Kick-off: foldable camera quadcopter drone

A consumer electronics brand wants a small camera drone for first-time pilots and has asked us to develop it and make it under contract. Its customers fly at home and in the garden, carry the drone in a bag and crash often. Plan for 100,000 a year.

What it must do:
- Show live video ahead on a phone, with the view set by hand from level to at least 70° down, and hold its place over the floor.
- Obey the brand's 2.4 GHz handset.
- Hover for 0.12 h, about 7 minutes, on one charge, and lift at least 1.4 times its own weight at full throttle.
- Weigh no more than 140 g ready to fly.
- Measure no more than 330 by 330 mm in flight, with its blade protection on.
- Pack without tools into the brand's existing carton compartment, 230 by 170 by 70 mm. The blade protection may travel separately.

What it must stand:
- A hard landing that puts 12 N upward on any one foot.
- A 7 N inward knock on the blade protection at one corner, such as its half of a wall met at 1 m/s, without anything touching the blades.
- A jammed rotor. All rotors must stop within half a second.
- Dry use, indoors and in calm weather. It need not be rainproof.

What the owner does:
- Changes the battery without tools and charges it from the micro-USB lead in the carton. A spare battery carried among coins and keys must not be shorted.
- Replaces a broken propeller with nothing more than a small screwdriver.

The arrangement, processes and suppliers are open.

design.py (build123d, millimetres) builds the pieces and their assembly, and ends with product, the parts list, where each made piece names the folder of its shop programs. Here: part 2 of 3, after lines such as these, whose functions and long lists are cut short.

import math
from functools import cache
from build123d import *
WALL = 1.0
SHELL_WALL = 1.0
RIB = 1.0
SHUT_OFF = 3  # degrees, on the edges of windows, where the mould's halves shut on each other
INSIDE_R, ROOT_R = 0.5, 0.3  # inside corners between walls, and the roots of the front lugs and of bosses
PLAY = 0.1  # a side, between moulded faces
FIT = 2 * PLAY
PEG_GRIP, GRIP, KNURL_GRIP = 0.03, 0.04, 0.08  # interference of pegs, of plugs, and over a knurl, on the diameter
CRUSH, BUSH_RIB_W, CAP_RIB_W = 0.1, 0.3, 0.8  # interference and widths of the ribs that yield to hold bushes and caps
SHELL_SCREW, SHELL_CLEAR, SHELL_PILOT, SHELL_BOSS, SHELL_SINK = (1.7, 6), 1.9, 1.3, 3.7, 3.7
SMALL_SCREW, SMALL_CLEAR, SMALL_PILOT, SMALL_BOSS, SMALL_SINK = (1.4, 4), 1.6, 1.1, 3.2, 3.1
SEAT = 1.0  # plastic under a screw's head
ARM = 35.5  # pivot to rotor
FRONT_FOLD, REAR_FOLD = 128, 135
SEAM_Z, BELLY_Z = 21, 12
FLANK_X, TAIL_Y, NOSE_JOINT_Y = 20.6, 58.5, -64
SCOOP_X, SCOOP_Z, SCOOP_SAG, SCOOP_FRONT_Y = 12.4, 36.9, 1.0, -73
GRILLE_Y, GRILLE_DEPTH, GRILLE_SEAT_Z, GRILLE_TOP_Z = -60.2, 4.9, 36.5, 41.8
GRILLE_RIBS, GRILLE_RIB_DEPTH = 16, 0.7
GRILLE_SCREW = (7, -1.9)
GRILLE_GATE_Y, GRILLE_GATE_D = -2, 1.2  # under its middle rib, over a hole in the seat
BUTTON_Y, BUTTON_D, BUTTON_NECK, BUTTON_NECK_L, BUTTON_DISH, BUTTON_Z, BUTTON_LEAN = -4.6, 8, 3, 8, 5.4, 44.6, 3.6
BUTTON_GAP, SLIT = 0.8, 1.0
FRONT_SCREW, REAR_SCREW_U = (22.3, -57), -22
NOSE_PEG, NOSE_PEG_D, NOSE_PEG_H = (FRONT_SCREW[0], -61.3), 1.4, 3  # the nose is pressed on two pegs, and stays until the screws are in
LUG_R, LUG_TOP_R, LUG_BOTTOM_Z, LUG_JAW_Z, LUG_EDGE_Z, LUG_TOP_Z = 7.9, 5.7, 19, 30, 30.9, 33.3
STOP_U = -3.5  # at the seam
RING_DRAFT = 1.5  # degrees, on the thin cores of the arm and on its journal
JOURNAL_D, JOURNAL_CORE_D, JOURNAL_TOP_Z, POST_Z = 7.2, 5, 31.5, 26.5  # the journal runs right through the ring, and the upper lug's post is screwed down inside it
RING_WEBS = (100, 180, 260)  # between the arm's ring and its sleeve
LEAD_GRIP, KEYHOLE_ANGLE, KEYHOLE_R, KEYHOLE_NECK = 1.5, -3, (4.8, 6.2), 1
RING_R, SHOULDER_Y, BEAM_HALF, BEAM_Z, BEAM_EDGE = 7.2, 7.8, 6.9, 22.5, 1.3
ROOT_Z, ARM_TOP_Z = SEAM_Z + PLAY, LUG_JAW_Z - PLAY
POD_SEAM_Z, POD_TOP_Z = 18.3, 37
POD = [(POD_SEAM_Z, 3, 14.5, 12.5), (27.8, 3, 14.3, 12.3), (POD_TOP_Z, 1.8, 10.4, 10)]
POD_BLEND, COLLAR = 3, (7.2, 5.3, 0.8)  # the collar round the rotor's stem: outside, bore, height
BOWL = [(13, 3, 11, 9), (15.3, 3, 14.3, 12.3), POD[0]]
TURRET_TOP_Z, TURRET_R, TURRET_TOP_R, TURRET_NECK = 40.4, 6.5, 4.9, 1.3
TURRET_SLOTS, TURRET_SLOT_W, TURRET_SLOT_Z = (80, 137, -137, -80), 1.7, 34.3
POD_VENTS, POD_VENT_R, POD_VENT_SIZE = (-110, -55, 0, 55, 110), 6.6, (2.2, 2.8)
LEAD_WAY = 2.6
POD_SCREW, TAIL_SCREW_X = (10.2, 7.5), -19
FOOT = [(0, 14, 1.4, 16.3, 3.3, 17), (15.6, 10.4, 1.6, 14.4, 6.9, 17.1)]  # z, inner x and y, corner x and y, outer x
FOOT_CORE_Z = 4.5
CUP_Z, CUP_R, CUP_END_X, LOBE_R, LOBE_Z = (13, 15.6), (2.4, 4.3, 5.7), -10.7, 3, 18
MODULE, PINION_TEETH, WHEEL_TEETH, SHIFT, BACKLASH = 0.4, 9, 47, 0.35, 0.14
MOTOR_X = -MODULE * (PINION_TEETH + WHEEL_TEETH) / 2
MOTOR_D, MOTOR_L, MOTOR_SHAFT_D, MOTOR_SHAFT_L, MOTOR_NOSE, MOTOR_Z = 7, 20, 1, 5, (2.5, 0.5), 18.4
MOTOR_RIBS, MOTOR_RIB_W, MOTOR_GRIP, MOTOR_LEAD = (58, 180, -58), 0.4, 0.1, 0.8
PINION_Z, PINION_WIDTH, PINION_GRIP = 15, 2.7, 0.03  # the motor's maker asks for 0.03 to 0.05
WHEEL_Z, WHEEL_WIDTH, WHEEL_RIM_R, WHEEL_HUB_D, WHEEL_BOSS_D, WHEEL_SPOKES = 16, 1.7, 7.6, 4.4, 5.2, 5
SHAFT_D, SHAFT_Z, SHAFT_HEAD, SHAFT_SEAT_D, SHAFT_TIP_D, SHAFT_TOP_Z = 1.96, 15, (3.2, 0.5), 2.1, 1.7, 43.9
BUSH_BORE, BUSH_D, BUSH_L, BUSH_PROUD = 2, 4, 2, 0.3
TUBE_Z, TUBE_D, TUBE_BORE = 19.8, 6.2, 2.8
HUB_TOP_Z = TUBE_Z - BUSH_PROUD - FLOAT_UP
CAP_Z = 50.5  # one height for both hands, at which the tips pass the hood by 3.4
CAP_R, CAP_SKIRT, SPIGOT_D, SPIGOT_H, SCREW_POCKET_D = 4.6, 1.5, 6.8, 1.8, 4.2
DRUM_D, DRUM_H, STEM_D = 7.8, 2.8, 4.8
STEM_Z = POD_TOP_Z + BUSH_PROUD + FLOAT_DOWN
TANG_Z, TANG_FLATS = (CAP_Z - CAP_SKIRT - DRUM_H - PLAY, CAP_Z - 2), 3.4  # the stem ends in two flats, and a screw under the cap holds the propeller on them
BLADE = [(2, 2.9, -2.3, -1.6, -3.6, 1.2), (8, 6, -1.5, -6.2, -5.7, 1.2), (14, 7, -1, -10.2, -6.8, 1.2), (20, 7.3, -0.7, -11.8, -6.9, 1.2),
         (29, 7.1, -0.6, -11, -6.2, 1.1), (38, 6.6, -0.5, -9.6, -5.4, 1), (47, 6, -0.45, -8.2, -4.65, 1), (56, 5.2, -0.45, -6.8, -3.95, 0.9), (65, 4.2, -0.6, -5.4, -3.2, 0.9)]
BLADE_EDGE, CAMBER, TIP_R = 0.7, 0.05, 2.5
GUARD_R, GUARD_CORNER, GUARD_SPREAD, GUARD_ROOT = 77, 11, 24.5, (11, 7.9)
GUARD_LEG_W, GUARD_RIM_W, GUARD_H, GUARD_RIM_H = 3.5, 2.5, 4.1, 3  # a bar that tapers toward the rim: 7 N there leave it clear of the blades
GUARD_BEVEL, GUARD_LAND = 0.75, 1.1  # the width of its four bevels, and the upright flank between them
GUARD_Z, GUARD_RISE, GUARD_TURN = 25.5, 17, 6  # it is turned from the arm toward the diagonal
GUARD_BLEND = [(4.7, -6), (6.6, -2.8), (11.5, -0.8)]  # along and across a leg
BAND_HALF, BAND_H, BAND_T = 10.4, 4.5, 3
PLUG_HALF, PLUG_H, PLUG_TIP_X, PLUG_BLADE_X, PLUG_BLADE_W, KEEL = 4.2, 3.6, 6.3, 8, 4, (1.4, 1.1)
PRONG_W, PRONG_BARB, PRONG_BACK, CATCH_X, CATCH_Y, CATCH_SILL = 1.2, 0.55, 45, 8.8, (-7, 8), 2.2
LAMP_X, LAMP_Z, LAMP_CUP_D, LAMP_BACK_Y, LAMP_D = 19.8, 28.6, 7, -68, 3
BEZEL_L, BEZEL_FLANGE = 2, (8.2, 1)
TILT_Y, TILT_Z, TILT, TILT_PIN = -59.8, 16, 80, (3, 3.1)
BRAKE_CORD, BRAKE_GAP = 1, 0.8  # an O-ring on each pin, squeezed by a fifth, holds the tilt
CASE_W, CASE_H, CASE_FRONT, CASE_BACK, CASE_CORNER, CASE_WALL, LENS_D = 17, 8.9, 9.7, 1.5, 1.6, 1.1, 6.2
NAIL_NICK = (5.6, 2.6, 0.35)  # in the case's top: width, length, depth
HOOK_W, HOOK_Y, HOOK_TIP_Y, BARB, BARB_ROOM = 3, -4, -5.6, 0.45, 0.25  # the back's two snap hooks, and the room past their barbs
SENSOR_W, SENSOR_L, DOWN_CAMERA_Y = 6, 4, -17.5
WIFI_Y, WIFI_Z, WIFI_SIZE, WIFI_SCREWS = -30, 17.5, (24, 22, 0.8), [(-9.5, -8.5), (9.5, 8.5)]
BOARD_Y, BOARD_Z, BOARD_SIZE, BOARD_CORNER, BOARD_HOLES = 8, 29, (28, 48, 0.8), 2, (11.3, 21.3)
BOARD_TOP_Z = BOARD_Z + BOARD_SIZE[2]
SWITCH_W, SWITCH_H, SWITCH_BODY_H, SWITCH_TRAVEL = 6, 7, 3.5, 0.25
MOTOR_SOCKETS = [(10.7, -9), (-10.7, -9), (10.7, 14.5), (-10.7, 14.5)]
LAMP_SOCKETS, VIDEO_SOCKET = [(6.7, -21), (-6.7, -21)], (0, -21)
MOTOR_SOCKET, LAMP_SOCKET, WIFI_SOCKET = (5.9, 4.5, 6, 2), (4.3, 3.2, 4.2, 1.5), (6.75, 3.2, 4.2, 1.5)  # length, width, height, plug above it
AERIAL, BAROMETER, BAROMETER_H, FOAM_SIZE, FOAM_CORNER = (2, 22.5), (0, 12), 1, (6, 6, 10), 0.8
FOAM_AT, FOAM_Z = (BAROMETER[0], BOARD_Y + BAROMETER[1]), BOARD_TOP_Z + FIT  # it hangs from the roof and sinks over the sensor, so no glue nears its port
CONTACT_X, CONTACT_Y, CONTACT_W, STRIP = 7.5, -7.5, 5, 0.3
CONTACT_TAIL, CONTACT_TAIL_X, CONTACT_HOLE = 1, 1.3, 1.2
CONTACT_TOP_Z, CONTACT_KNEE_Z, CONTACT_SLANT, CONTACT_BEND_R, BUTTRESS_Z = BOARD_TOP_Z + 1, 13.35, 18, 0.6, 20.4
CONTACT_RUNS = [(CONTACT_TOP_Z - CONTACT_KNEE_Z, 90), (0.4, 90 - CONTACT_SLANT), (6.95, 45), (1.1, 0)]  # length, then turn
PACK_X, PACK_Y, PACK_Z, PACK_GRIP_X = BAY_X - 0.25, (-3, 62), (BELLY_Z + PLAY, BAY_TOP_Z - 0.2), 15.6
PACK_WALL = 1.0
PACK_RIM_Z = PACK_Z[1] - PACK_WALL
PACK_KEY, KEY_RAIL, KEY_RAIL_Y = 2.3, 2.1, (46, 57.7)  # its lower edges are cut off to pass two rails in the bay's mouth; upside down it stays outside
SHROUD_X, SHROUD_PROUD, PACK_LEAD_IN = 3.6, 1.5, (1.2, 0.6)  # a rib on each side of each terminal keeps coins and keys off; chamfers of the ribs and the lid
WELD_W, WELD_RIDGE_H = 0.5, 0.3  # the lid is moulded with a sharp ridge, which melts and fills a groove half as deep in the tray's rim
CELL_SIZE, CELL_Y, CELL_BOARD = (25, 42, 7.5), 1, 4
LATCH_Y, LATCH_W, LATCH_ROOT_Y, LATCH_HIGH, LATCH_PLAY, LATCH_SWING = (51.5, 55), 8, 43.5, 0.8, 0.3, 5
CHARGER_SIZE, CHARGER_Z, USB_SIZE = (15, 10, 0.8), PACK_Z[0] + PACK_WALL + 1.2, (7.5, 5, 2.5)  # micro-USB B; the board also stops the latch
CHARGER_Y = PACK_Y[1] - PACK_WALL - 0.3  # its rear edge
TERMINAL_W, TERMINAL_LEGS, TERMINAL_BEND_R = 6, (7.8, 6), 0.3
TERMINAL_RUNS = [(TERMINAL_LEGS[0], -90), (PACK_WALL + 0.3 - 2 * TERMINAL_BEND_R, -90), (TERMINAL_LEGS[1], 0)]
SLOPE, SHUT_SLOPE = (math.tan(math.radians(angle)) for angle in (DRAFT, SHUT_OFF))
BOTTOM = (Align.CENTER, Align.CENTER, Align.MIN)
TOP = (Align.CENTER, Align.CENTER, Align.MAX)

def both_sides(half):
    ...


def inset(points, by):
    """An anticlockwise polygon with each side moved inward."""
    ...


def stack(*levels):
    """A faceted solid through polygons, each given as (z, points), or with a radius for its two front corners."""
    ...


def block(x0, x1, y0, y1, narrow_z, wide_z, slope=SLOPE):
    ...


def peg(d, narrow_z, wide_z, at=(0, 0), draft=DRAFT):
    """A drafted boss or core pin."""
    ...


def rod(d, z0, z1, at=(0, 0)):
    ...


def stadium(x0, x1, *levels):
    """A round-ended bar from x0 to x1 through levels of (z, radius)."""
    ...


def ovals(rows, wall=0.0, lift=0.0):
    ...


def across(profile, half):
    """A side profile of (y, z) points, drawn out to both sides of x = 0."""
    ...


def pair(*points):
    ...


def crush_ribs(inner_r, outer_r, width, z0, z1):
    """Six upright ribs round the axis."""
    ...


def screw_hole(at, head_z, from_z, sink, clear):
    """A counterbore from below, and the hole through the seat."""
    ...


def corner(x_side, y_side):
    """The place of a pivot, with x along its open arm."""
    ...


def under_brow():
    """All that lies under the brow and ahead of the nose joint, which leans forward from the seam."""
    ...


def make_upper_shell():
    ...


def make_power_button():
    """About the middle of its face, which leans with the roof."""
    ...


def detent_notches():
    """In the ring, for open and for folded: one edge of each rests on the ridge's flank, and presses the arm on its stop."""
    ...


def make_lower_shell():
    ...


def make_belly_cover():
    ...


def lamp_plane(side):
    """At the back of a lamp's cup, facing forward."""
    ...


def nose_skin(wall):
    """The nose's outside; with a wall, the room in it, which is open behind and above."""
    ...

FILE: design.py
@cache
def make_nose():
    with BuildPart() as room:
        add(nose_skin(WALL))
        for side in (1, -1):  # the lamps' housings
            with BuildPart(mode=Mode.SUBTRACT):
                with BuildSketch(lamp_plane(side)):
                    with BuildLine():
                        r = LAMP_CUP_D / 2 + RIB
                        ThreePointArc((r, 0), (0, r), (-r, 0))
                        Polyline((-r, 0), (-r - 0.2, -9), (r + 0.2, -9), (r, 0))
                    make_face()
                extrude(amount=10)
    with BuildPart() as ears:  # under the front screws
        with BuildSketch(Plane.XY.offset(SEAM_Z)):
            for x, y in pair(FRONT_SCREW):
                with Locations((x, y)):
                    Circle(SHELL_BOSS / 2 + RIB)
                    Rectangle(SHELL_BOSS + 2 * RIB, y - NOSE_JOINT_Y + 1, align=(Align.CENTER, Align.MAX))
                    Circle(SHELL_CLEAR / 2, mode=Mode.SUBTRACT)
        extrude(amount=RIB)
        add(under_brow(), mode=Mode.SUBTRACT)
    with BuildPart() as nose:
        add(nose_skin(0))
        add(room.part, mode=Mode.SUBTRACT)
        add(under_brow(), mode=Mode.INTERSECT)
        add(ears.part)
        for at in pair(NOSE_PEG):
            add(peg(NOSE_PEG_D + 2 * RIB, SEAM_Z + NOSE_PEG_H, SEAM_Z + RIB, at))
            add(rod(NOSE_PEG_D - PEG_GRIP, SEAM_Z - 1, SEAM_Z + NOSE_PEG_H + 1, at), mode=Mode.SUBTRACT)
        with BuildSketch(lamp_plane(1), lamp_plane(-1)):
            Circle(LAMP_CUP_D / 2)
        extrude(amount=10, mode=Mode.SUBTRACT)
    return nose.part


@cache
def make_lamp_bezel():
    with BuildPart() as bezel:
        with BuildSketch(Plane.XZ):
            bore, r = (LAMP_D + FIT) / 2, (LAMP_CUP_D - FIT) / 2
            Polygon((bore, -BEZEL_FLANGE[1]), (BEZEL_FLANGE[0] / 2, -BEZEL_FLANGE[1]), (BEZEL_FLANGE[0] / 2, 0), (r, 0), (r, BEZEL_L - 0.3), (r - 0.2, BEZEL_L), (r - 1.1, BEZEL_L), (bore, 1), align=None)
        revolve(axis=Axis.Z)
    return bezel.part


@cache
def make_grille():
    """About the middle of its seat's rear edge."""
    half, depth, high = SCOOP_X, GRILLE_DEPTH - PLAY, GRILLE_TOP_Z - GRILLE_SEAT_Z
    pitch = 2 * half / GRILLE_RIBS

    def bow(less, low=0.0):
        with BuildSketch(Plane.YZ) as section:
            with BuildLine():
                Polyline((-0.2, high - less), (-0.1, low), (less - depth, low), (less - depth + 0.1, 1.6))
                TangentArc((less - depth + 0.1, 1.6), (-0.2, high - less), tangent=(0.1, 1.6))
            make_face()
        return section.sketch

    with BuildPart() as grille:
        extrude(bow(GRILLE_RIB_DEPTH), amount=half, both=True)
        add(block(0.1 - half, half - 0.1, -2 * depth, 1, high + 0.1, 0), mode=Mode.INTERSECT)
        rib = extrude(bow(0), amount=pitch, both=True, mode=Mode.PRIVATE) & block(-pitch / 4, pitch / 4, -2 * depth, 1, high + 0.1, 0)
        with GridLocations(pitch, 0, GRILLE_RIBS, 1):
            add(rib)
        add(block(-half + RIB, half - RIB, -depth + GRILLE_RIB_DEPTH + 1.2, -1.2, high - 3.2, -1), mode=Mode.SUBTRACT)
        for x, width in ((GRILLE_SCREW[0], SMALL_BOSS), (-GRILLE_SCREW[0], SMALL_BOSS), (0, GRILLE_GATE_D + FIT)):  # two bosses and the middle rib
            add(block(x - width / 2, x + width / 2, -depth + GRILLE_RIB_DEPTH + 0.6, -0.6, 0, high - 3.1))
        add([rod(SMALL_PILOT, 0, SMALL_SCREW[1] - SHELL_WALL + 0.5, at) for at in pair(GRILLE_SCREW)], mode=Mode.SUBTRACT)
    return grille.part


# ---------------------------------------------------------------- camera, about its pivot

def case_section(y, less):
    with BuildSketch(Plane.XZ.offset(-y)) as section:
        RectangleRounded(CASE_W - 2 * less, CASE_H - 2 * less, max(CASE_CORNER - less, 0.4))
    return section.sketch


def hook_window(side, reach=2):
    with BuildPart() as window:
        with BuildSketch(Plane.YZ.offset(side * (CASE_W / 2 - CASE_WALL - PLAY))), Locations((HOOK_Y + BARB_ROOM, 0)):
            Rectangle(HOOK_Y - HOOK_TIP_Y + 2 * BARB_ROOM, HOOK_W + 2 * PLAY, align=(Align.MAX, Align.CENTER))
        extrude(amount=side * reach)
    return window.part


@cache
def make_camera_front():
    with BuildPart() as case:
        loft([case_section(-CASE_FRONT, 0.6), case_section(0.5 - CASE_FRONT, 0.1), case_section(0, 0), case_section(CASE_BACK, 0)], ruled=True)
        with BuildSketch(Plane.YZ):
            Circle(TILT_PIN[0] / 2)
        extrude(amount=CASE_W / 2 + TILT_PIN[1], both=True)
        loft([case_section(CASE_WALL - CASE_FRONT, CASE_WALL + 0.1), case_section(0, CASE_WALL), case_section(CASE_BACK, CASE_WALL)], ruled=True, mode=Mode.SUBTRACT)
        with BuildSketch(Plane.XZ.offset(CASE_FRONT - CASE_WALL)):  # ribs beside the module
            with Locations(*pair(((SENSOR_W + 2 * FIT + CASE_WALL) / 2, 0))):
                Rectangle(CASE_WALL, CASE_H - CASE_WALL)
        extrude(amount=-2.5)
        with BuildSketch(Plane.XZ.offset(CASE_FRONT)):
            Circle(LENS_D / 2)
        extrude(amount=-CASE_WALL, mode=Mode.SUBTRACT)
        add([hook_window(1), hook_window(-1)], mode=Mode.SUBTRACT)
        width, length, depth = NAIL_NICK
        with BuildSketch(Plane.XY.offset(CASE_H / 2 - depth)), Locations((0, -CASE_FRONT)):
            Ellipse(width / 2, length)
        extrude(amount=1, mode=Mode.SUBTRACT)
    return case.part


@cache
def make_camera_back():
    x, back_y = CASE_W / 2 - CASE_WALL - PLAY, CASE_BACK + CASE_WALL
    root_w = HOOK_W - FIT + 2 * (CASE_BACK - HOOK_Y) * SHUT_SLOPE
    with BuildPart() as hook:
        for y, inner, outer, width in ((CASE_BACK, x - 1.4, x - 0.15, root_w), (HOOK_Y, x - 1.2, x, HOOK_W - FIT)):
            with BuildSketch(Plane.XZ.offset(-y)), Locations(((inner + outer) / 2, 0)):
                Rectangle(outer - inner, width)
        loft()
        with BuildSketch():
            Polygon((x - 1.2, HOOK_Y), (x - 1.15, HOOK_TIP_Y), (x - PLAY, HOOK_TIP_Y), (x + PLAY + BARB, HOOK_Y - 0.3), (x + PLAY + BARB, HOOK_Y), align=None)
        extrude(amount=HOOK_W / 2 - 0.1, both=True)
    with BuildPart() as back:
        loft([case_section(CASE_BACK, 0), case_section(back_y, 0.5)], ruled=True)
        with BuildSketch(Plane.XZ.offset(-CASE_BACK)), GridLocations(0, CASE_H - 3 * CASE_WALL - FIT, 1, 2):  # lips
            Rectangle(2 * x - 4, CASE_WALL)
        extrude(amount=CASE_BACK)
        with BuildSketch(Plane.XZ), GridLocations(2 * x + 2.8, 0, 2, 1):  # notches behind the barbs
            Rectangle(3, root_w + FIT)
        extrude(amount=-back_y, mode=Mode.SUBTRACT)
        add([hook.part, hook.part.mirror(Plane.YZ)])
        with BuildSketch(Plane.XZ):
            SlotOverall(6, 1.6)  # the flat cable's way
        extrude(amount=-4, mode=Mode.SUBTRACT)
    return back.part


# ---------------------------------------------------------------- arm and pod

def beam(wall):
    """The arm from its ring to the pod; with a wall, the channel in it."""
    with BuildPart() as solid:
        for z, less in ((ROOT_Z - wall, wall), (ARM_TOP_Z - BEAM_EDGE - wall / 2, wall + 0.18), (ARM_TOP_Z - wall, BEAM_EDGE + 0.18 + wall / 2)):
            r, stop = RING_R - less, STOP_U + wall + (z - ROOT_Z + wall) * SHUT_SLOPE
            heel = (stop - ARM, -math.sqrt(r * r - stop * stop))
            with BuildSketch(Plane.XY.offset(z)):
                with BuildLine():
                    Polyline(heel, (stop - ARM, less - SHOULDER_Y), (-5, less - BEAM_HALF), (-5, BEAM_HALF - less), (-ARM, r))
                    ThreePointArc((-ARM, r), (-ARM - r, 0), heel)
                make_face()
        loft(ruled=True)
    return solid.part


def pod_room(wall):
    (z0, *seam), (z1, *waist), (z2, x, a, b) = POD
    return ovals([(z0 - 1, *seam), (z1 - 0.2 * wall, *waist), (z2 - wall, x, a + 0.35 * wall, b + 0.2 * wall)], wall)


def guard_place(hand="A"):
    return Pos(POD[0][1], 0) * Rot(0, 0, GUARD_TURN if hand == "B" else -GUARD_TURN) * Pos(-POD[0][1], 0)


def plug_lean(x):
    """The slot's draft, which the plug follows above and below so that it cannot tip."""
    return (x - CATCH_X - 2) * SLOPE


def guard_slot():
    """Through the pod's wall and the catch wall behind it, with the keel hanging in from above."""
    with BuildPart() as slot:
        for x in (CATCH_X - 0.5, CATCH_X + 22):
            lean = plug_lean(x)
            half, high, keel = PLUG_HALF + PLAY + lean, (PLUG_H + PLAY) / 2 + lean, KEEL[0] / 2 - lean
            with BuildSketch(Plane.YZ.offset(x)), Locations((0, GUARD_Z)):
                Polygon(*both_sides([(half, -high), (half, high), (keel, high), (keel, high - KEEL[1])]), align=None)
        loft()
    return guard_place() * slot.part


def keyhole():
    """The leads' way from the channel to the ring's top. The plug is passed up the bore, and the leads are drawn back through the neck."""
    half, (inner, outer) = LEAD_GRIP / 2, KEYHOLE_R
    with BuildPart() as way:
        add(block(inner, outer, -half, half, ARM_TOP_Z, ROOT_Z - 1))
        add(block(outer - 0.5, RING_R + 1, -half, half, ARM_TOP_Z, ROOT_Z - 1) & rod(4 * RING_R, 0, ARM_TOP_Z - WALL))
        add(block(0, inner + 0.5, -KEYHOLE_NECK / 2, KEYHOLE_NECK / 2, ARM_TOP_Z, ROOT_Z - 1))
    return Pos(-ARM, 0) * Rot(0, 0, KEYHOLE_ANGLE) * way.part


def pod_screws():
    return [(POD_SCREW[0], POD_SCREW[1], POD_SEAM_Z), (POD_SCREW[0], -POD_SCREW[1], POD_SEAM_Z), (TAIL_SCREW_X, 0, BEAM_Z)]


def under_beam():
    return block(4 - ARM, -5, -SHOULDER_Y, SHOULDER_Y, BEAM_Z, POD_SEAM_Z - 1, SHUT_SLOPE) - peg(2 * RING_R - 0.3, POD_SEAM_Z - 2, BEAM_Z + 1, (-ARM, 0))


def cup_gap():
    """Where the pod's wall gives way to the cover's cup and to the leads."""
    return block(MOTOR_X - 4, MOTOR_X + 4, WALL - BEAM_HALF, BEAM_HALF - WALL, BEAM_Z, POD_SEAM_Z - 1)


def motor_room():
    """The motor's bore, which leans more behind the turret's slots, and the way for its leads toward the pod."""
    top, at = TURRET_TOP_Z - RIB, (MOTOR_X, 0)
    bore = peg(MOTOR_D, top, TURRET_SLOT_Z, at, SHUT_OFF) + peg(MOTOR_D + 2 * (top - TURRET_SLOT_Z) * SHUT_SLOPE, TURRET_SLOT_Z, POD_SEAM_Z - 1, at)
    return [bore, block(MOTOR_X, MOTOR_X + MOTOR_D / 2 + 1.6, -LEAD_WAY / 2, LEAD_WAY / 2, top, POD_SEAM_Z - 1)]


@cache
def make_arm_a():
    """Folds anticlockwise: front left and rear right."""
    pivot = (-ARM, 0)
    with BuildPart() as turret:
        add(stadium(MOTOR_X, MOTOR_X + TURRET_NECK, (POD[1][0] + 0.3, TURRET_R), (TURRET_TOP_Z, TURRET_TOP_R)))
        fillet(turret.edges().group_by(Axis.Z)[-1], 0.5)
    with BuildPart() as room:
        add([beam(WALL), pod_room(WALL)])
        add(peg(2 * RING_R, ROOT_Z - 2, LUG_JAW_Z, pivot) - peg(2 * (RING_R - WALL) - 0.6, LUG_JAW_Z, ROOT_Z - 2, pivot, RING_DRAFT), mode=Mode.SUBTRACT)
        add([peg(JOURNAL_D + 0.5 + 2 * RIB, ROOT_Z, LUG_JAW_Z, pivot, RING_DRAFT), peg(MOTOR_D + 0.7 + 2 * RIB, BEAM_Z, TURRET_TOP_Z, (MOTOR_X, 0), RING_DRAFT), peg(TUBE_D, TUBE_Z, POD_TOP_Z)], mode=Mode.SUBTRACT)
        add([Pos(pivot) * Rot(0, 0, angle) * block(JOURNAL_D / 2 + 0.75, RING_R - 0.5, -RIB / 2, RIB / 2, BEAM_Z, LUG_JAW_Z) for angle in RING_WEBS], mode=Mode.SUBTRACT)
        add(peg(SMALL_BOSS, BEAM_Z, LUG_JAW_Z, (TAIL_SCREW_X, 0)), mode=Mode.SUBTRACT)
        for side in (1, -1):
            add(Pos(POD_SCREW[0], side * POD_SCREW[1]) * Rot(0, 0, side * 52) * stadium(0, 3, (POD_SEAM_Z, SMALL_BOSS / 2), (POD_TOP_Z, SMALL_BOSS / 2 + 0.25)), mode=Mode.SUBTRACT)
        add(guard_place() * block(CATCH_X, CATCH_X + RIB, *CATCH_Y, GUARD_Z - PLUG_H / 2 - CATCH_SILL, POD_TOP_Z), mode=Mode.SUBTRACT)  # the guard's catch wall and keel
        add(guard_place() * block(CATCH_X + 0.5, 20, -KEEL[0] / 2 - PLAY, KEEL[0] / 2 + PLAY, GUARD_Z, POD_TOP_Z), mode=Mode.SUBTRACT)
    with BuildPart() as outside:
        add(ovals(POD))
        fillet(outside.edges().filter_by_position(Axis.Z, POD[1][0] - 0.1, POD[1][0] + 0.1), POD_BLEND)
        fillet(outside.edges().sort_by(Axis.Z)[-1], 0.6)
        add([beam(0) - under_beam(), turret.part, peg(2 * RING_R - 0.6, ARM_TOP_Z, ARM_TOP_Z - 2, pivot)])
        add(rod(COLLAR[0], POD_TOP_Z, POD_TOP_Z + COLLAR[2]) - rod(COLLAR[1], POD_TOP_Z, POD_TOP_Z + 2))
    with BuildPart() as arm:
        add(outside.part)
        add([room.part, *motor_room(), guard_slot(), cup_gap()], mode=Mode.SUBTRACT)
        crush_rib = block(MOTOR_D / 2 - 0.3, MOTOR_D / 2 + 0.7, -MOTOR_RIB_W / 2, MOTOR_RIB_W / 2, BEAM_Z, TURRET_TOP_Z - RIB) - rod(MOTOR_D - MOTOR_GRIP, 0, TURRET_TOP_Z)
        add([Pos(MOTOR_X, 0) * Rot(0, 0, angle) * crush_rib for angle in MOTOR_RIBS])  # they grip the motor
        add(block(MOTOR_X - MOTOR_D / 2 - 0.3, MOTOR_X - MOTOR_D / 2 + 1, -RIB, RIB, MOTOR_Z + MOTOR_L, TURRET_TOP_Z - RIB))  # stops the motor
        add([peg(JOURNAL_D + FIT, ARM_TOP_Z, ROOT_Z - 1, pivot, RING_DRAFT), keyhole()], mode=Mode.SUBTRACT)
        add([Pos(pivot) * notch for notch in detent_notches()], mode=Mode.SUBTRACT)
        deep, inner_r = BUSH_L - BUSH_PROUD, (BUSH_D - CRUSH) / 2
        add([rod(BUSH_D + FIT, TUBE_Z - 1, TUBE_Z + deep), rod(BUSH_D + FIT, POD_TOP_Z - deep, POD_TOP_Z + 1), peg(TUBE_BORE, TUBE_Z + deep - 0.1, POD_TOP_Z)], mode=Mode.SUBTRACT)
        add([*crush_ribs(inner_r, inner_r + 0.5, BUSH_RIB_W, TUBE_Z + 0.3, TUBE_Z + deep), *crush_ribs(inner_r, inner_r + 0.5, BUSH_RIB_W, POD_TOP_Z - deep, POD_TOP_Z - 0.3)])
        add([peg(SMALL_PILOT - 0.1, z + SMALL_SCREW[1], z - 1, (x, y), RING_DRAFT) for x, y, z in pod_screws()], mode=Mode.SUBTRACT)
        for angle in TURRET_SLOTS:
            add(Pos(MOTOR_X, 0) * Rot(0, 0, angle) * block(MOTOR_D / 2 - 0.3, TURRET_R, -TURRET_SLOT_W / 2, TURRET_SLOT_W / 2, TURRET_SLOT_Z, TURRET_TOP_Z + 1), mode=Mode.SUBTRACT)
        with BuildSketch(Plane.XY.offset(POD_TOP_Z - WALL - 0.3)):
            with Locations(*(Pos(POD[2][1] / 2, 0) * Rot(0, 0, angle) * Pos(POD_VENT_R, 0) for angle in POD_VENTS)):
                RectangleRounded(*POD_VENT_SIZE, 0.5)
        extrude(amount=2, mode=Mode.SUBTRACT)
    return arm.part


@cache
def make_arm_b():
    with BuildPart() as arm:
        add(make_arm_a())
        mirror(about=Plane.XZ, mode=Mode.REPLACE)
    return arm.part


def foot(wall):
    (z0, *low), (z1, *high) = FOOT
    with BuildPart() as solid:
        for z in (FOOT_CORE_Z, z1 + 0.6) if wall else (z0, z1):
            x0, y0, x1, y1, x2 = (a + (b - a) * (z - z0) / (z1 - z0) for a, b in zip(low, high))
            x0, y0, x1, y1, x2 = x0 + wall, y0 - wall / 2, x1 - wall * 0.3, y1 - wall * 1.7, x2 - wall
            with BuildSketch(Plane.XY.offset(z)) as section:
                with BuildLine():
                    ThreePointArc((x1, -y1), (x2, 0), (x1, y1))
                    Polyline((x1, y1), (x0, y0), (x0, -y0), (x1, -y1))
                make_face()
                fillet(section.vertices(), 0.4 if wall else 0.8)
        loft(ruled=True)
    return solid.part


def cup(wall):
    """Closes the arm under the motor."""
    return stadium(MOTOR_X, MOTOR_X + 4, (CUP_Z[0] + wall, CUP_R[0] - wall / 2), (CUP_Z[1] + wall / 3, CUP_R[1] - wall), (BEAM_Z + wall, CUP_R[2] - wall + wall / 5))


def cup_end():
    """Above the bowl's rim the cup ends short of the pod's wall, on a leaning face."""
    return block(CUP_END_X, ARM, -ARM, ARM, POD_SEAM_Z, BEAM_Z + 1, SHUT_SLOPE)


@cache
def make_pod_cover():
    with BuildPart() as room:
        (z0, x, a, b), (z1, *bilge), (z2, *seam) = BOWL
        add([ovals([(z0 + RIB, x, a + 0.7, b + 0.7), (z1 + 0.5, *bilge), (z2 + 0.5, *seam)], RIB), cup(RIB), foot(RIB)])
        add([peg(SMALL_SINK + 1.8, z + 2, BOWL[0][0], (x, y)) for x, y, z in pod_screws()[:2]], mode=Mode.SUBTRACT)
        add(block(MOTOR_X - CUP_R[2], MOTOR_X - MOTOR_D / 2 + 0.8, -0.6, 0.6, MOTOR_Z - FIT, CUP_Z[0]), mode=Mode.SUBTRACT)  # keeps the motor from dropping
    with BuildPart() as cover:
        add(cup(0))
        add(cup_end(), mode=Mode.SUBTRACT)
        add([ovals(BOWL), foot(0), stadium(TAIL_SCREW_X, MOTOR_X - 3, (LOBE_Z, LOBE_R - 0.2), (BEAM_Z, LOBE_R + 0.3))])
        add(room.part, mode=Mode.SUBTRACT)
        add(rod(2, CUP_Z[0] - 1, CUP_Z[0] + RIB + 0.1, (MOTOR_X, 0)), mode=Mode.SUBTRACT)  # takes the end of the motor's shaft, and lets air in
        for side in (1, -1):  # lips that locate it in the pod
            y = POD[0][3] - WALL - 0.25
            add(block(POD[0][1] - 1.5, POD[0][1] + 1.5, side * (y - RIB), side * (y + 0.6), POD_SEAM_Z, BOWL[1][0] - 0.3))
            add(block(POD[0][1] - 1.5, POD[0][1] + 1.5, side * (y - RIB), side * y, POD_SEAM_Z + 1.5, POD_SEAM_Z))
        for x, y, z in pod_screws():
            add(screw_hole((x, y), z - SEAT, -1 if x > 0 else LOBE_Z - 1, SMALL_SINK, SMALL_CLEAR), mode=Mode.SUBTRACT)
    return cover.part


# ---------------------------------------------------------------- drive

def gear_outline(teeth, shift):
    """Involute teeth, 20 degrees; the first points along +x."""
    pressure = math.radians(20)
    involute = lambda a: math.tan(a) - a
    pitch = MODULE * teeth / 2
    base, root, tip = pitch * math.cos(pressure), pitch + MODULE * (shift - 1.25), pitch + MODULE * (shift + (0.85 if shift > 0 else 1))
    thick = MODULE * (math.pi / 2 + 2 * shift * math.tan(pressure)) - BACKLASH / 2
    half = lambda r: thick / 2 / pitch + involute(pressure) - involute(math.acos(min(base / r, 1)))
    point = lambda r, a: (r * math.cos(a), r * math.sin(a))
    radii = (base, (base + tip) / 2, tip)
    with BuildSketch() as outline:
        with BuildLine():
            for k in range(teeth):
                a, step = 2 * math.pi * k / teeth, 2 * math.pi / teeth
                for side in (-1, 1):
                    ThreePointArc(*(point(r, a + side * half(r)) for r in radii))
                Line(point(tip, a - half(tip)), point(tip, a + half(tip)))
                Polyline(point(base, a + half(base)), point(root, a + half(base)), point(root, a + step - half(base)), point(base, a + step - half(base)))
        make_face()
    return outline.sketch


@cache
def make_pinion():
    with BuildPart() as pinion:
        extrude(gear_outline(PINION_TEETH, SHIFT), amount=PINION_WIDTH, dir=(0, 0, 1))
        Hole((MOTOR_SHAFT_D - PINION_GRIP) / 2)
        chamfer(pinion.faces().sort_by(Axis.Z)[-1].inner_wires()[0].edges(), 0.2)  # this end goes on the shaft
    return pinion.part


@cache
def make_spur_gear():
    with BuildPart() as wheel:
        with BuildSketch():
            add(gear_outline(WHEEL_TEETH, -SHIFT))
            Circle(WHEEL_RIM_R, mode=Mode.SUBTRACT)
            with PolarLocations(WHEEL_RIM_R / 2 + 0.3, WHEEL_SPOKES):
                Rectangle(WHEEL_RIM_R, 1.3)
        extrude(amount=WHEEL_WIDTH, dir=(0, 0, 1))
        add(rod(WHEEL_BOSS_D, SHAFT_Z - WHEEL_Z, WHEEL_WIDTH))
        add(peg(WHEEL_HUB_D - 0.2, HUB_TOP_Z - WHEEL_Z, WHEEL_WIDTH))
        Hole((SHAFT_SEAT_D - KNURL_GRIP) / 2)
    return wheel.part


@cache
def make_rotor_shaft():
    """From the face of its head; knurled under the wheel and under the rotor hub."""
    with BuildPart() as shaft:
        with BuildSketch(Plane.XZ):
            Polygon(*shaft_profile(), align=None)
        revolve(axis=Axis.Z)
    return shaft.part


def shaft_profile(journal_d=SHAFT_D):
    r, seat, tip, (head_d, head_h) = journal_d / 2, SHAFT_SEAT_D / 2, SHAFT_TIP_D / 2, SHAFT_HEAD
    hub, step, top = HUB_TOP_Z - SHAFT_Z - 0.5, STEM_Z - SHAFT_Z, SHAFT_TOP_Z - SHAFT_Z
    return [(0, -head_h), (head_d / 2 - 0.2, -head_h), (head_d / 2, 0.2 - head_h), (head_d / 2, 0), (seat, 0), (seat, hub), (r, hub + 0.2), (r, step - 0.3), (tip, step), (tip, top - 0.3), (tip - 0.2, top), (0, top)]


def tang(play):
    """The stem's upper end, with its two flats; with play, the propeller's socket for it."""
    low_z, top_z = TANG_Z
    half = (TANG_FLATS + play) / 2
    return peg(STEM_D + play, top_z, low_z) & block(-STEM_D, STEM_D, -half, half, top_z + 0.1, low_z - 0.1)


@cache
def make_rotor_hub():
    """The stem under the propeller. It is pressed on until the shaft meets the bore's floor, which sets the rotor's float."""
    with BuildPart() as hub:
        add([peg(STEM_D, STEM_Z, TANG_Z[0]), tang(0)])
        chamfer(hub.edges().group_by(Axis.Z)[-1], 0.3)
        add([rod(SHAFT_TIP_D - KNURL_GRIP, STEM_Z, SHAFT_TOP_Z), rod(SMALL_PILOT, SHAFT_TOP_Z + WALL, TANG_Z[1])], mode=Mode.SUBTRACT)
        chamfer(hub.faces().sort_by(Axis.Z)[0].inner_wires()[0].edges(), 0.2)
    return hub.part


def blade_section(row, hand):
    """Leading edge, the middle of the camber line and trailing edge, in the plane across the blade."""
    _, y0, z0, y1, z1, _ = row
    return Vector(hand * y0, z0), Vector(hand * (y0 + y1) / 2, (z0 + z1) / 2 + CAMBER * (y0 - y1)), Vector(hand * y1, z1)

def propeller(kind):
    hand, drum_z = (1 if kind == "B" else -1), -CAP_SKIRT - DRUM_H
    tip_x, tip_y = BLADE[-1][0], hand * (BLADE[-1][1] + 0.45)
    with BuildPart() as blade:
        for row in BLADE:
            points, rises = blade_section(row, hand), [Vector(0, t / 2) for t in (BLADE_EDGE, row[5], BLADE_EDGE)]
            with BuildSketch(Plane.YZ.offset(row[0])):
                with BuildLine():
                    upper = ThreePointArc(*(p + r for p, r in zip(points, rises)))
                    lower = ThreePointArc(*(p - r for p, r in zip(points, rises)))
                    Line(upper @ 0, lower @ 0)
                    Line(upper @ 1, lower @ 1)
                make_face()
        loft()
        with BuildSketch(), Locations((tip_x + PLAY, tip_y)):  # rounds the tip's leading corner
            Rectangle(2 * TIP_R, 2 * TIP_R)
            with Locations((-TIP_R, -hand * TIP_R)):
                Circle(TIP_R, mode=Mode.SUBTRACT)
        extrude(amount=DRUM_H, both=True, mode=Mode.SUBTRACT)
    with BuildPart() as prop:
        add([rod(DRUM_D, drum_z, -CAP_SKIRT), rod(SPIGOT_D - FIT, -CAP_SKIRT, SPIGOT_H - CAP_SKIRT)])
        chamfer(prop.edges().sort_by(Axis.Z)[-1], 0.3)
        add(crush_ribs(SPIGOT_D / 2 - 0.4, (SPIGOT_D + CRUSH) / 2, CAP_RIB_W, -CAP_SKIRT, SPIGOT_H - CAP_SKIRT - 0.4))
        with PolarLocations(0, 2):
            add(blade.part)
        add([peg(SCREW_POCKET_D, TANG_Z[1] + SEAT - CAP_Z, SPIGOT_H), rod(SMALL_CLEAR, drum_z, 0), Pos(0, 0, -CAP_Z) * tang(PLAY)], mode=Mode.SUBTRACT)
    return prop.part


@cache
def make_propeller_a():
    return propeller("A")


@cache
def make_propeller_b():
    return propeller("B")


@cache
def make_cap():
    with BuildPart() as cap:
        with BuildSketch(Plane.XZ):
            with BuildLine():
                r = SPIGOT_D / 2
                RadiusArc((CAP_R, 0), (0, CAP_R), -CAP_R)
                Line((0, CAP_R), (0, r))
                RadiusArc((0, r), (r, 0.4), r + 0.1)
                Polyline((r, 0.4), (r, -CAP_SKIRT), (CAP_R - 0.15, -CAP_SKIRT), (CAP_R, 0))
            make_face()
        revolve(axis=Axis.Z)
    return cap.part


# ---------------------------------------------------------------- guard

@cache
def guard_path():
    """The bar's centre line: two legs and a rim, rising toward the rim."""
    way, root = Vector(1, 0).rotate(Axis.Z, GUARD_SPREAD), Vector(GUARD_ROOT)
    tip = root + way * (math.sqrt(root.dot(way) ** 2 - root.dot(root) + GUARD_R ** 2) - root.dot(way))
    with BuildSketch() as plan:
        with BuildLine():
            Polyline(tip, root, (root.X, -root.Y), (tip.X, -tip.Y))
            ThreePointArc(tip, (GUARD_R, 0), (tip.X, -tip.Y))
        make_face()
        fillet(plan.vertices().sort_by(Axis.X)[-2:], GUARD_CORNER)
    loop, level = Wire(plan.edges().sort_by(Axis.X)[1:]), root.length + 4
    shares = [(p, (p.length - level) / (GUARD_R - level)) for p in (loop @ (k / 36) for k in range(37))]
    return Edge.make_spline([p + Vector(0, 0, GUARD_Z + GUARD_RISE * (0.1 * t + 0.9 * t ** 3)) for p, t in shares])


def guard_stations():
    """Planes square to the bar, x as near upright as can be."""
    ways = [(guard_path() @ (k / 48), guard_path() % (k / 48)) for k in range(49)]
    return [Plane(point, x_dir=way.cross(Vector(0, 0, 1)).cross(way), z_dir=way) for point, way in ways]


def guard_plug():
    root_x, blade, run = sum(POD[0][1:3]) + 0.5, PLUG_BLADE_W / 2, 1 / math.tan(math.radians(PRONG_BACK))
    back_x = CATCH_X + (PLAY + 0.05) * run
    crest_x = back_x - PRONG_BARB * run
    with BuildPart() as plug:
        with BuildSketch():
            Polygon((root_x, PLUG_HALF), (back_x, PLUG_HALF), (crest_x, PLUG_HALF + PRONG_BARB), (crest_x - 0.4, PLUG_HALF + PRONG_BARB), (PLUG_TIP_X, PLUG_HALF - 0.4),
                    (PLUG_TIP_X, PLUG_HALF - PRONG_W), (root_x, PLUG_HALF - PRONG_W), align=None)
            mirror(about=Plane.XZ)
            Polygon((root_x, blade), (PLUG_BLADE_X + 0.4, blade), (PLUG_BLADE_X, blade - 0.4), (PLUG_BLADE_X, 0.4 - blade), (PLUG_BLADE_X + 0.4, -blade), (root_x, -blade), align=None)
        extrude(amount=PLUG_H, both=True)
        with BuildSketch(Plane.XZ):
            Polygon(*((x, side * (PLUG_H / 2 + plug_lean(x))) for x, side in ((0, -1), (root_x + 1, -1), (root_x + 1, 1), (0, 1))), align=None)
        extrude(amount=2 * PLUG_HALF, both=True, mode=Mode.INTERSECT)
        add(block(0, root_x - 0.25, -KEEL[0] / 2 - PLAY, KEEL[0] / 2 + PLAY, PLUG_H / 2 - KEEL[1] - PLAY, PLUG_H), mode=Mode.SUBTRACT)
    return Pos(0, 0, GUARD_Z) * plug.part


@cache
def make_guard():
    _, x, a, b = POD[0]
    with BuildPart() as guard:
        for z, less in ((GUARD_Z - BAND_H / 2, 0.4), (GUARD_Z, 0), (GUARD_Z + BAND_H / 2, 0.4)):
            with BuildSketch(Plane.XY.offset(z)):
                with Locations((x, 0)):
                    Ellipse(a + BAND_T - less, b + 0.3 + BAND_T - less)
        loft(ruled=True)
        add(Solid.make_box(20, 2 * BAND_HALF, 10, Plane((x + 5, -BAND_HALF, GUARD_Z - 5))), mode=Mode.INTERSECT)
        for station in guard_stations():
            share = math.hypot(station.origin.X, station.origin.Y) / GUARD_R
            half = (GUARD_LEG_W + (GUARD_RIM_W - GUARD_LEG_W) * share) / 2
            high = (GUARD_H + (GUARD_RIM_H - GUARD_H) * share ** 6) / 2  # the legs keep their height up to the corners
            with BuildSketch(station):
                Polygon(*both_sides([(GUARD_LAND / 2, -half), (high, GUARD_BEVEL - half), (high, half - GUARD_BEVEL), (GUARD_LAND / 2, half)]), align=None)
        loft()
        for side in (1, -1):  # blends from the band into the legs
            with BuildSketch(Plane((GUARD_ROOT[0], side * GUARD_ROOT[1], GUARD_Z), x_dir=Vector(1, 0).rotate(Axis.Z, side * GUARD_SPREAD), z_dir=(0, 0, side))):
                with BuildLine():
                    (x0, y0), _, (x1, y1) = GUARD_BLEND
                    ThreePointArc(*GUARD_BLEND)
                    Polyline((x1, y1), (x1, 0), (x0 - 1, 0), (x0 - 1, y0), (x0, y0))
                make_face()
            extrude(amount=GUARD_H / 2 - 0.6, both=True)
        add(ovals([(GUARD_Z - 3, x, a + 0.2, b + 0.45), (GUARD_Z, x, a, b + 0.25), (GUARD_Z + 3, x, a + 0.2, b + 0.45)]), mode=Mode.SUBTRACT)
        add(guard_plug())
    return guard.part


# ---------------------------------------------------------------- battery module and contacts

def pack_plan(wall):
    """The grip at its end is wider than the bay, and stops it."""
    (y0, y1), step = PACK_Y, TAIL_Y + 0.1
    return inset(both_sides([(PACK_X - 1, y0), (PACK_X, y0 + 1), (PACK_X, y1 - 1), (PACK_X - 1, y1)] if wall else
                            [(PACK_X - 1, y0), (PACK_X, y0 + 1), (PACK_X, step), (PACK_GRIP_X, step), (PACK_GRIP_X, y1 - 1), (PACK_GRIP_X - 1, y1)]), wall)


def usb_notch():
    half = USB_SIZE[0] / 2 + FIT
    return block(-half, half, PACK_Y[1] - PACK_WALL - 0.4, PACK_Y[1] + 0.2, CHARGER_Z + CHARGER_SIZE[2] - FIT, PACK_RIM_Z + 1, SHUT_SLOPE)


def pack_keys(wall):
    """What is cut off the tray's two lower edges, up to its grip; with a wall, off the whole length of the room in it."""
    x, z, size = PACK_X - (PACK_RIM_Z - PACK_Z[0]) * SLOPE - PACK_KEY - wall * math.sqrt(2) - 1, PACK_Z[0] - 1, PACK_KEY + 4
    with BuildPart() as keys:
        with BuildSketch(Plane.XZ.offset(-PACK_Y[1] if wall else -TAIL_Y - 0.1)):
            Polygon((x, z), (x + size, z), (x + size, z + size), align=None)
            mirror(about=Plane.YZ)
        extrude(amount=PACK_Y[1] - PACK_Y[0] + 4, dir=(0, -1, 0))
    return keys.part


def weld_seam(melted=True):
    """Along the middle of the tray's rim, short of the terminals and the socket: the weld, or the ridge that it is made from."""
    x, (y0, y1) = PACK_X - PACK_WALL / 2, PACK_Y
    section = both_sides([(WELD_W / 2, -WELD_RIDGE_H / 2), (WELD_W / 2, 0)]) if melted else [(-WELD_W / 2, 0), (0, -WELD_RIDGE_H), (WELD_W / 2, 0)]
    runs = [((0, y0 + PACK_WALL / 2), 90, 2 * CONTACT_X - TERMINAL_W - 1)]
    runs += [(at, 0, y1 - y0 - 3) for at in pair((x, (y0 + y1) / 2))] + [(at, 90, x - USB_SIZE[0] / 2 - 2) for at in pair(((x + USB_SIZE[0] / 2) / 2, y1 - PACK_WALL / 2))]
    return [Pos(*at, PACK_RIM_Z) * Rot(0, 0, turn + 90) * across(section, length / 2) for at, turn, length in runs]


@cache
def make_battery_tray():
    floor, lean = PACK_Z[0] + PACK_WALL, (PACK_RIM_Z - PACK_Z[0]) * SLOPE
    with BuildPart() as room:
        add(stack((floor, pack_plan(PACK_WALL + lean)), (PACK_RIM_Z, pack_plan(PACK_WALL))))
        add(pack_keys(PACK_WALL), mode=Mode.SUBTRACT)
        fillet(room.edges().filter_by_position(Axis.Z, PACK_Z[0], PACK_RIM_Z - 1), INSIDE_R)
    with BuildPart() as tray:
        add(stack((PACK_Z[0], inset(pack_plan(0), lean)), (PACK_RIM_Z, pack_plan(0))))
        tip_y, ramp = PACK_Y[0] - SHROUD_PROUD, PACK_LEAD_IN[0]
        shroud = across([(tip_y + ramp + lean, PACK_Z[0]), (PACK_Y[0] + 0.5, PACK_Z[0]), (PACK_Y[0] + 0.5, PACK_RIM_Z), (tip_y, PACK_RIM_Z), (tip_y + lean, PACK_Z[0] + ramp)], PACK_X)
        for x, _ in pair(*((CONTACT_X + side * (SHROUD_X + RIB / 2), 0) for side in (1, -1))):
            add(shroud & block(x - RIB / 2, x + RIB / 2, tip_y - 1, PACK_Y[0] + 1, PACK_Z[0] - 1, PACK_RIM_Z + 1))
        add(pack_keys(0), mode=Mode.SUBTRACT)
        fillet([edge for edge in tray.edges() if edge.length > CELL_SIZE[1] and edge.center().Z < PACK_RIM_Z - 1], INSIDE_R + PACK_WALL)
        add(room.part, mode=Mode.SUBTRACT)
        add(across([(LATCH_Y[0], PACK_Z[0]), (LATCH_Y[1] - 1.2, PACK_Z[0] - LATCH_HIGH), (LATCH_Y[1], PACK_Z[0] - LATCH_HIGH), (LATCH_Y[1], PACK_Z[0])], LATCH_W / 2))
        with BuildSketch(Plane.XY.offset(PACK_Z[0])), Locations((0, LATCH_ROOT_Y)):
            Rectangle(LATCH_W + 2 * SLIT, LATCH_Y[1] - LATCH_ROOT_Y + SLIT, align=(Align.CENTER, Align.MIN))
            Rectangle(LATCH_W, LATCH_Y[1] - LATCH_ROOT_Y, align=(Align.CENTER, Align.MIN), mode=Mode.SUBTRACT)
        extrude(amount=PACK_WALL, mode=Mode.SUBTRACT)
        for side in (1, -1):
            ledge, front = (side * (CHARGER_SIZE[0] / 2 - 1.2), side * CHARGER_SIZE[0] / 2), CHARGER_Y - CHARGER_SIZE[1] - PLAY
            add([block(*ledge, front, PACK_Y[1] - 0.6, CHARGER_Z, floor), block(*ledge, front - 2, front, CHARGER_Z + 1, floor)])  # carry the charger, and take the plug's push
            with Locations((side * CONTACT_X, PACK_Y[0], PACK_RIM_Z)):
                Box(TERMINAL_W + FIT, 4, 2 * STRIP, mode=Mode.SUBTRACT)
        add([usb_notch(), *weld_seam()], mode=Mode.SUBTRACT)
    return tray.part


@cache
def make_battery_lid():
    with BuildPart() as lid:
        add(stack((PACK_RIM_Z, pack_plan(0)), (PACK_Z[1], inset(pack_plan(0), 0.2))))
        edge_z = PACK_Z[1] - PACK_LEAD_IN[1]
        add(across([(PACK_Y[0], edge_z), (PACK_Y[0] + 3 * PACK_LEAD_IN[1], edge_z + 2 * PACK_LEAD_IN[1]), (PACK_Y[0], edge_z + 2 * PACK_LEAD_IN[1])], PACK_GRIP_X), mode=Mode.SUBTRACT)
        with BuildSketch(Plane.XY.offset(PACK_RIM_Z)):
            with Locations((0, sum(PACK_Y) / 2)), GridLocations(2 * (PACK_X - PACK_WALL - PLAY) - RIB, 24, 2, 3):  # lips
                Rectangle(RIB, 8)
            with Locations((0, PACK_Y[0] + PACK_WALL + PLAY + RIB / 2), *pair((CONTACT_X + 1, PACK_Y[1] - PACK_WALL - PLAY - RIB / 2))):
                Rectangle(5, RIB)
        extrude(amount=-1)
        low_z, half = CHARGER_Z + CHARGER_SIZE[2] + USB_SIZE[2] + FIT, USB_SIZE[0] / 2 + USB_SIZE[2] * SHUT_SLOPE
        tab = block(-PACK_X, PACK_X, PACK_Y[1] - 1.2, PACK_Y[1] - 0.15, low_z, PACK_RIM_Z)
        add(tab & block(-half, half, *PACK_Y, low_z, PACK_RIM_Z, SHUT_SLOPE))  # closes the notch over the socket
        add(weld_seam())
    return lid.part


def strip(start, heading, runs, radius):
    """The side view of a bent strip: its centre line starts at (y, z); runs are (length, then turn)."""
    with BuildSketch(Plane.YZ) as side:
        with BuildLine():
            point, way = Vector(start), Vector(1, 0).rotate(Axis.Z, heading)
            for length, turn in runs:
                point = Line(point, point + way * length) @ 1
                if turn:
                    arc = JernArc(point, way, radius + STRIP / 2, turn)
                    point, way = arc @ 1, arc % 1
        trace(line_width=STRIP)
    return side.sketch


@cache
def make_battery_terminal():
    """A clip over the tray's front wall; the origin is the foot of its outer leg."""
    with BuildPart() as terminal:
        extrude(strip((0, 0), 90, TERMINAL_RUNS, TERMINAL_BEND_R), amount=TERMINAL_W / 2, both=True)
    return terminal.part


@cache
def make_leaf_contact():
    """From the ends of its two solder tails."""
    with BuildPart() as contact:
        extrude(strip((0, 0), -90, CONTACT_RUNS, CONTACT_BEND_R), amount=CONTACT_W / 2, both=True)
        with BuildSketch(Plane.XZ):
            Rectangle(2 * CONTACT_W, CONTACT_TOP_Z - BOARD_Z, align=(Align.CENTER, Align.MAX))
            with Locations(*pair((CONTACT_TAIL_X, 0))):
                Rectangle(CONTACT_TAIL, CONTACT_TOP_Z - BOARD_Z, align=(Align.CENTER, Align.MAX), mode=Mode.SUBTRACT)
        extrude(amount=STRIP, both=True, mode=Mode.SUBTRACT)
    return contact.part


# ---------------------------------------------------------------- board and bought units

@cache
def make_flight_board():
    with BuildPart() as board:
        with BuildSketch():
            RectangleRounded(*BOARD_SIZE[:2], BOARD_CORNER)
            with GridLocations(2 * BOARD_HOLES[0], 2 * BOARD_HOLES[1], 2, 2):
                Circle(SMALL_CLEAR / 2, mode=Mode.SUBTRACT)
            with Locations(*pair((CONTACT_X, CONTACT_Y - BOARD_Y))), Locations(*pair((CONTACT_TAIL_X, 0))):
                Circle(CONTACT_HOLE / 2, mode=Mode.SUBTRACT)
        extrude(amount=BOARD_SIZE[2])
    return board.part


@cache
def make_barometer_foam():
    with BuildPart() as foam:
        with BuildSketch():
            RectangleRounded(*FOAM_SIZE[:2], FOAM_CORNER)
        extrude(amount=FOAM_SIZE[2])
    return foam.part


def make_switch_body():
    with BuildPart() as body:
        Box(SWITCH_W, SWITCH_W, SWITCH_BODY_H, align=BOTTOM)
        with GridLocations(7.5, 4.5, 2, 2):
            Box(1.5, 0.7, 0.3, align=BOTTOM)
        add(rod(3.7, SWITCH_BODY_H - 1.3, SWITCH_BODY_H), mode=Mode.SUBTRACT)
    return body.part


def make_switch_button():
    with BuildPart() as button:
        add(rod(3.5, SWITCH_BODY_H - 0.8, SWITCH_H))
        chamfer(button.edges().sort_by(Axis.Z)[-1], 0.15)
    return button.part


def make_socket(length, width, high, proud):
    with BuildPart() as socket:
        Box(length, width, high, align=BOTTOM)
        add(make_plug(length - GRIP, width, high, proud), mode=Mode.SUBTRACT)
    return socket.part


def make_plug(length, width, high, proud):
    with BuildPart() as plug:
        with Locations((0, 0, 1.2)):
            Box(length - 1, width - 1, high - 1.2, align=BOTTOM)
            with Locations((0, width / 2 - 0.25, 0.8)):
                Box(1, 0.5, high - 2, align=BOTTOM)  # the key
        with Locations((0, 0, high)):
            Box(length - 0.2, width - 1, proud, align=BOTTOM)
    return plug.part


def make_bush():
    """It is caught between its seat and the hub or stem that runs on it."""
    with BuildPart() as bush:
        Cylinder(BUSH_D / 2, BUSH_L, align=BOTTOM)
        chamfer(bush.edges().filter_by(GeomType.CIRCLE), 0.2)
        Hole(BUSH_BORE / 2)
    return bush.part


def make_motor():
    with BuildPart() as can:
        Cylinder(MOTOR_D / 2, MOTOR_L, align=BOTTOM)
        fillet(can.edges().sort_by(Axis.Z)[0], 0.4)
        Cylinder(MOTOR_NOSE[0] / 2, MOTOR_NOSE[1], align=TOP)
        add([rod(MOTOR_D - 1, MOTOR_L - 0.4, MOTOR_L), rod(MOTOR_SHAFT_D + 0.06, -1, MOTOR_L - 2)], mode=Mode.SUBTRACT)
    return can.part


def make_motor_shaft():
    with BuildPart() as shaft:
        add(rod(MOTOR_SHAFT_D, -MOTOR_SHAFT_L, MOTOR_L - 2.1))
        chamfer(shaft.edges().sort_by(Axis.Z)[0], 0.1)
    return shaft.part


def make_lamp():
    with BuildPart() as lamp:
        Cylinder(1.9, 1, align=BOTTOM)
        Cylinder(LAMP_D / 2, 5.2, align=BOTTOM)
        fillet(lamp.edges().sort_by(Axis.Z)[-1], LAMP_D / 2 - 0.05)
        with GridLocations(2.5, 0, 2, 1):
            Box(0.5, 0.5, 4, align=TOP)
    return lamp.part


def make_camera_module():
    """Looks along -z, from the face that is glued."""
    with BuildPart() as module:
        Box(SENSOR_W, SENSOR_W, SENSOR_L, align=BOTTOM)
        Cylinder(LENS_D / 2 - FIT, 0.5, align=TOP)
    return module.part


def make_lens():
    with BuildPart() as lens:
        add(rod(LENS_D - 0.4, -1.2, -0.5))
        fillet(lens.edges().sort_by(Axis.Z)[0], 0.6)
    return lens.part


def make_wifi_board():
    with BuildPart() as board:
        with BuildSketch():
            RectangleRounded(*WIFI_SIZE[:2], 1)
            with Locations(*WIFI_SCREWS):
                Circle(SMALL_CLEAR / 2, mode=Mode.SUBTRACT)
        extrude(amount=WIFI_SIZE[2])
        with Locations((0, 0, WIFI_SIZE[2])):
            Box(14, 11, 1.6, align=BOTTOM)  # the radio's screen
            with GridLocations(0, WIFI_SIZE[1] - 4, 1, 2):
                Box(9, 3.5, 1.4, align=BOTTOM)  # sockets for the cameras' flat cables
    return board.part


def make_cell():
    with BuildPart() as cell:
        with Locations((0, CELL_BOARD, 0)):
            Box(CELL_SIZE[0], CELL_SIZE[1] - CELL_BOARD, CELL_SIZE[2], align=(Align.CENTER, Align.MIN, Align.MIN))
        fillet(cell.edges().filter_by(Axis.Y), 2.5)
    return cell.part


def make_cell_board():
    with BuildPart() as tape:
        with Locations((0, 0, 0.5)):
            Box(CELL_SIZE[0] - 3, CELL_BOARD, CELL_SIZE[2] / 2, align=(Align.CENTER, Align.MIN, Align.MIN))
        fillet(tape.edges().filter_by(Axis.X), 0.8)
    return tape.part


def make_charger():
    """From the middle of its rear edge."""
    with BuildPart() as charger:
        Box(*CHARGER_SIZE, align=(Align.CENTER, Align.MAX, Align.MIN))
        with Locations((0, PACK_Y[1] - CHARGER_Y, CHARGER_SIZE[2])):
            Box(*USB_SIZE, align=(Align.CENTER, Align.MAX, Align.MIN))
            with Locations((0, 0, USB_SIZE[2] / 2)):
                Box(6.9, 3.5, 1.85, align=(Align.CENTER, Align.MAX, Align.CENTER), mode=Mode.SUBTRACT)  # the mouth of micro-USB B
    return charger.part


def make_o_ring():
    with BuildPart() as ring:
        Torus((TILT_PIN[0] + BRAKE_CORD) / 2, BRAKE_CORD / 2)
    return ring.part


def make_flat_screw(d, length):
    with BuildPart() as screw:
        with BuildSketch(Plane.XZ):
            Polygon((0, -length), (0.05 * d, -length), (d / 2, 1.2 * d - length), (d / 2, -d / 2), (d, 0), (0, 0), align=None)
        revolve(axis=Axis.Z)
        with BuildSketch():
            Rectangle(d, 0.25 * d)
            Rectangle(0.25 * d, d)
        extrude(amount=-0.3 * d, mode=Mode.SUBTRACT)
    return screw.part


def make_screw(d, length):
    with BuildPart() as screw:
        with BuildSketch(Plane.XZ):
            Polygon((0, -length), (0.1 * d, -length), (d / 2, 0.8 * d - length), (d / 2, 0), (0.95 * d, 0), (0.95 * d, 0.48 * d), (0.65 * d, 0.83 * d), (0, 0.83 * d), align=None)
        revolve(axis=Axis.Z)
        with BuildSketch(Plane.XY.offset(0.83 * d)):
            Rectangle(d, 0.25 * d)
            Rectangle(0.25 * d, d)
        extrude(amount=-0.45 * d, mode=Mode.SUBTRACT)
    return screw.part


# ---------------------------------------------------------------- the aircraft

# name, sides in x and y, hand, angle of the blades, fold
CORNERS = [("front left", 1, -1, "A", 57, FRONT_FOLD), ("front right", -1, -1, "B", 122, FRONT_FOLD), ("rear left", 1, 1, "B", 128, REAR_FOLD), ("rear right", -1, 1, "A", 57, REAR_FOLD)]

if __name__ == "__main__":
    pivots = [corner(x, y) for _, x, y, *_ in CORNERS]
    pods = [pivot * Pos(ARM, 0) for pivot in pivots]
    hubs = [Pos(pod.position.X, pod.position.Y, CAP_Z) * Rot(0, 0, angle) for pod, (*_, angle, _) in zip(pods, CORNERS)]
    guards = [pod * guard_place(row[3]) for pod, row in zip(pods, CORNERS)]
    motors = [pod * Pos(MOTOR_X, 0, MOTOR_Z) for pod in pods]
    tilt, board = Pos(0, TILT_Y, TILT_Z), Pos(0, BOARD_Y, BOARD_Z)
    on_board = lambda at, turn=0: Pos(at[0], BOARD_Y + at[1], BOARD_TOP_Z) * Rot(0, 0, turn)
    cameras = [tilt * Pos(0, CASE_WALL - CASE_FRONT, 0) * Rot(-90, 0, 0), Pos(0, DOWN_CAMERA_Y, BELLY_Z)]
    lamps = [lamp_plane(side).location for side in (1, -1)]
    motor_sockets, lamp_sockets = [on_board(at, 90 if at[1] < 0 else -90) for at in MOTOR_SOCKETS], [on_board(at) for at in LAMP_SOCKETS]
    switch, cell = Pos(0, BUTTON_Y, BOARD_TOP_Z), Pos(0, CELL_Y, PACK_Z[0] + PACK_WALL)
    upward = Rot(180, 0, 0)
    small_screw, shell_screw, flat_screw = make_screw(*SMALL_SCREW), make_screw(*SHELL_SCREW), make_flat_screw(*SMALL_SCREW)
    bush, motor, motor_shaft, lamp, module, lens = make_bush(), make_motor(), make_motor_shaft(), make_lamp(), make_camera_module(), make_lens()

    assembly = Compound(children=[
        Location() * make_lower_shell(),  # Lower shell-1
        Location() * make_upper_shell(),  # Upper shell-1
        Pos(0, BUTTON_Y, BUTTON_Z) * make_power_button(),  # Power button-1
        Location() * make_belly_cover(),  # Belly cover-1
        Location() * make_nose(),  # Nose-1
        Pos(0, GRILLE_Y, GRILLE_SEAT_Z) * make_grille(),  # Grille-1
        *[place * make_lamp_bezel() for place in lamps],  # Lamp bezel
        *[place * Pos(0, 0, -BEZEL_FLANGE[1] - 1) * lamp for place in lamps],  # Lamp
        tilt * make_camera_front(),  # Camera front-1
        tilt * make_camera_back(),  # Camera back-1
        *[tilt * Pos(side * (CASE_W + BRAKE_GAP) / 2, 0) * Rot(0, 90, 0) * make_o_ring() for side in (1, -1)],  # Friction ring
        *[place * module for place in cameras],  # Camera module
        *[place * lens for place in cameras],  # Camera lens
        Pos(0, WIFI_Y, WIFI_Z) * make_wifi_board(),  # Wi-Fi board-1
        board * make_flight_board(),  # Flight board-1
        Pos(*FOAM_AT, FOAM_Z) * make_barometer_foam(),  # Barometer foam-1
        switch * make_switch_body(),  # Power switch-1
        switch * make_switch_button(),  # Switch plunger-1
        *[place * make_socket(*MOTOR_SOCKET) for place in motor_sockets],  # Motor socket
        *[place * make_plug(*MOTOR_SOCKET) for place in motor_sockets],  # Motor plug
        *[place * make_socket(*LAMP_SOCKET) for place in lamp_sockets],  # Lamp socket
        *[place * make_plug(*LAMP_SOCKET) for place in lamp_sockets],  # Lamp plug
        on_board(VIDEO_SOCKET) * make_socket(*WIFI_SOCKET),  # Video socket-1
        on_board(VIDEO_SOCKET) * make_plug(*WIFI_SOCKET),  # Video plug-1
        *[Pos(*at, CONTACT_TOP_Z) * make_leaf_contact() for at in pair((CONTACT_X, CONTACT_Y))],  # Leaf contact
        Location() * make_battery_tray(),  # Battery tray-1
        Location() * make_battery_lid(),  # Battery lid-1
        *[Pos(*at, PACK_RIM_Z - STRIP - TERMINAL_BEND_R - TERMINAL_LEGS[0]) * make_battery_terminal() for at in pair((CONTACT_X, PACK_Y[0] - STRIP / 2))],  # Battery terminal
        cell * make_cell(),  # Cell-1
        cell * make_cell_board(),  # Cell protection-1
        Pos(0, CHARGER_Y, CHARGER_Z) * make_charger(),  # Charger-1
        *[pods[k] * make_arm_a() for k in (0, 3)],  # Arm A
        *[pods[k] * make_arm_b() for k in (1, 2)],  # Arm B
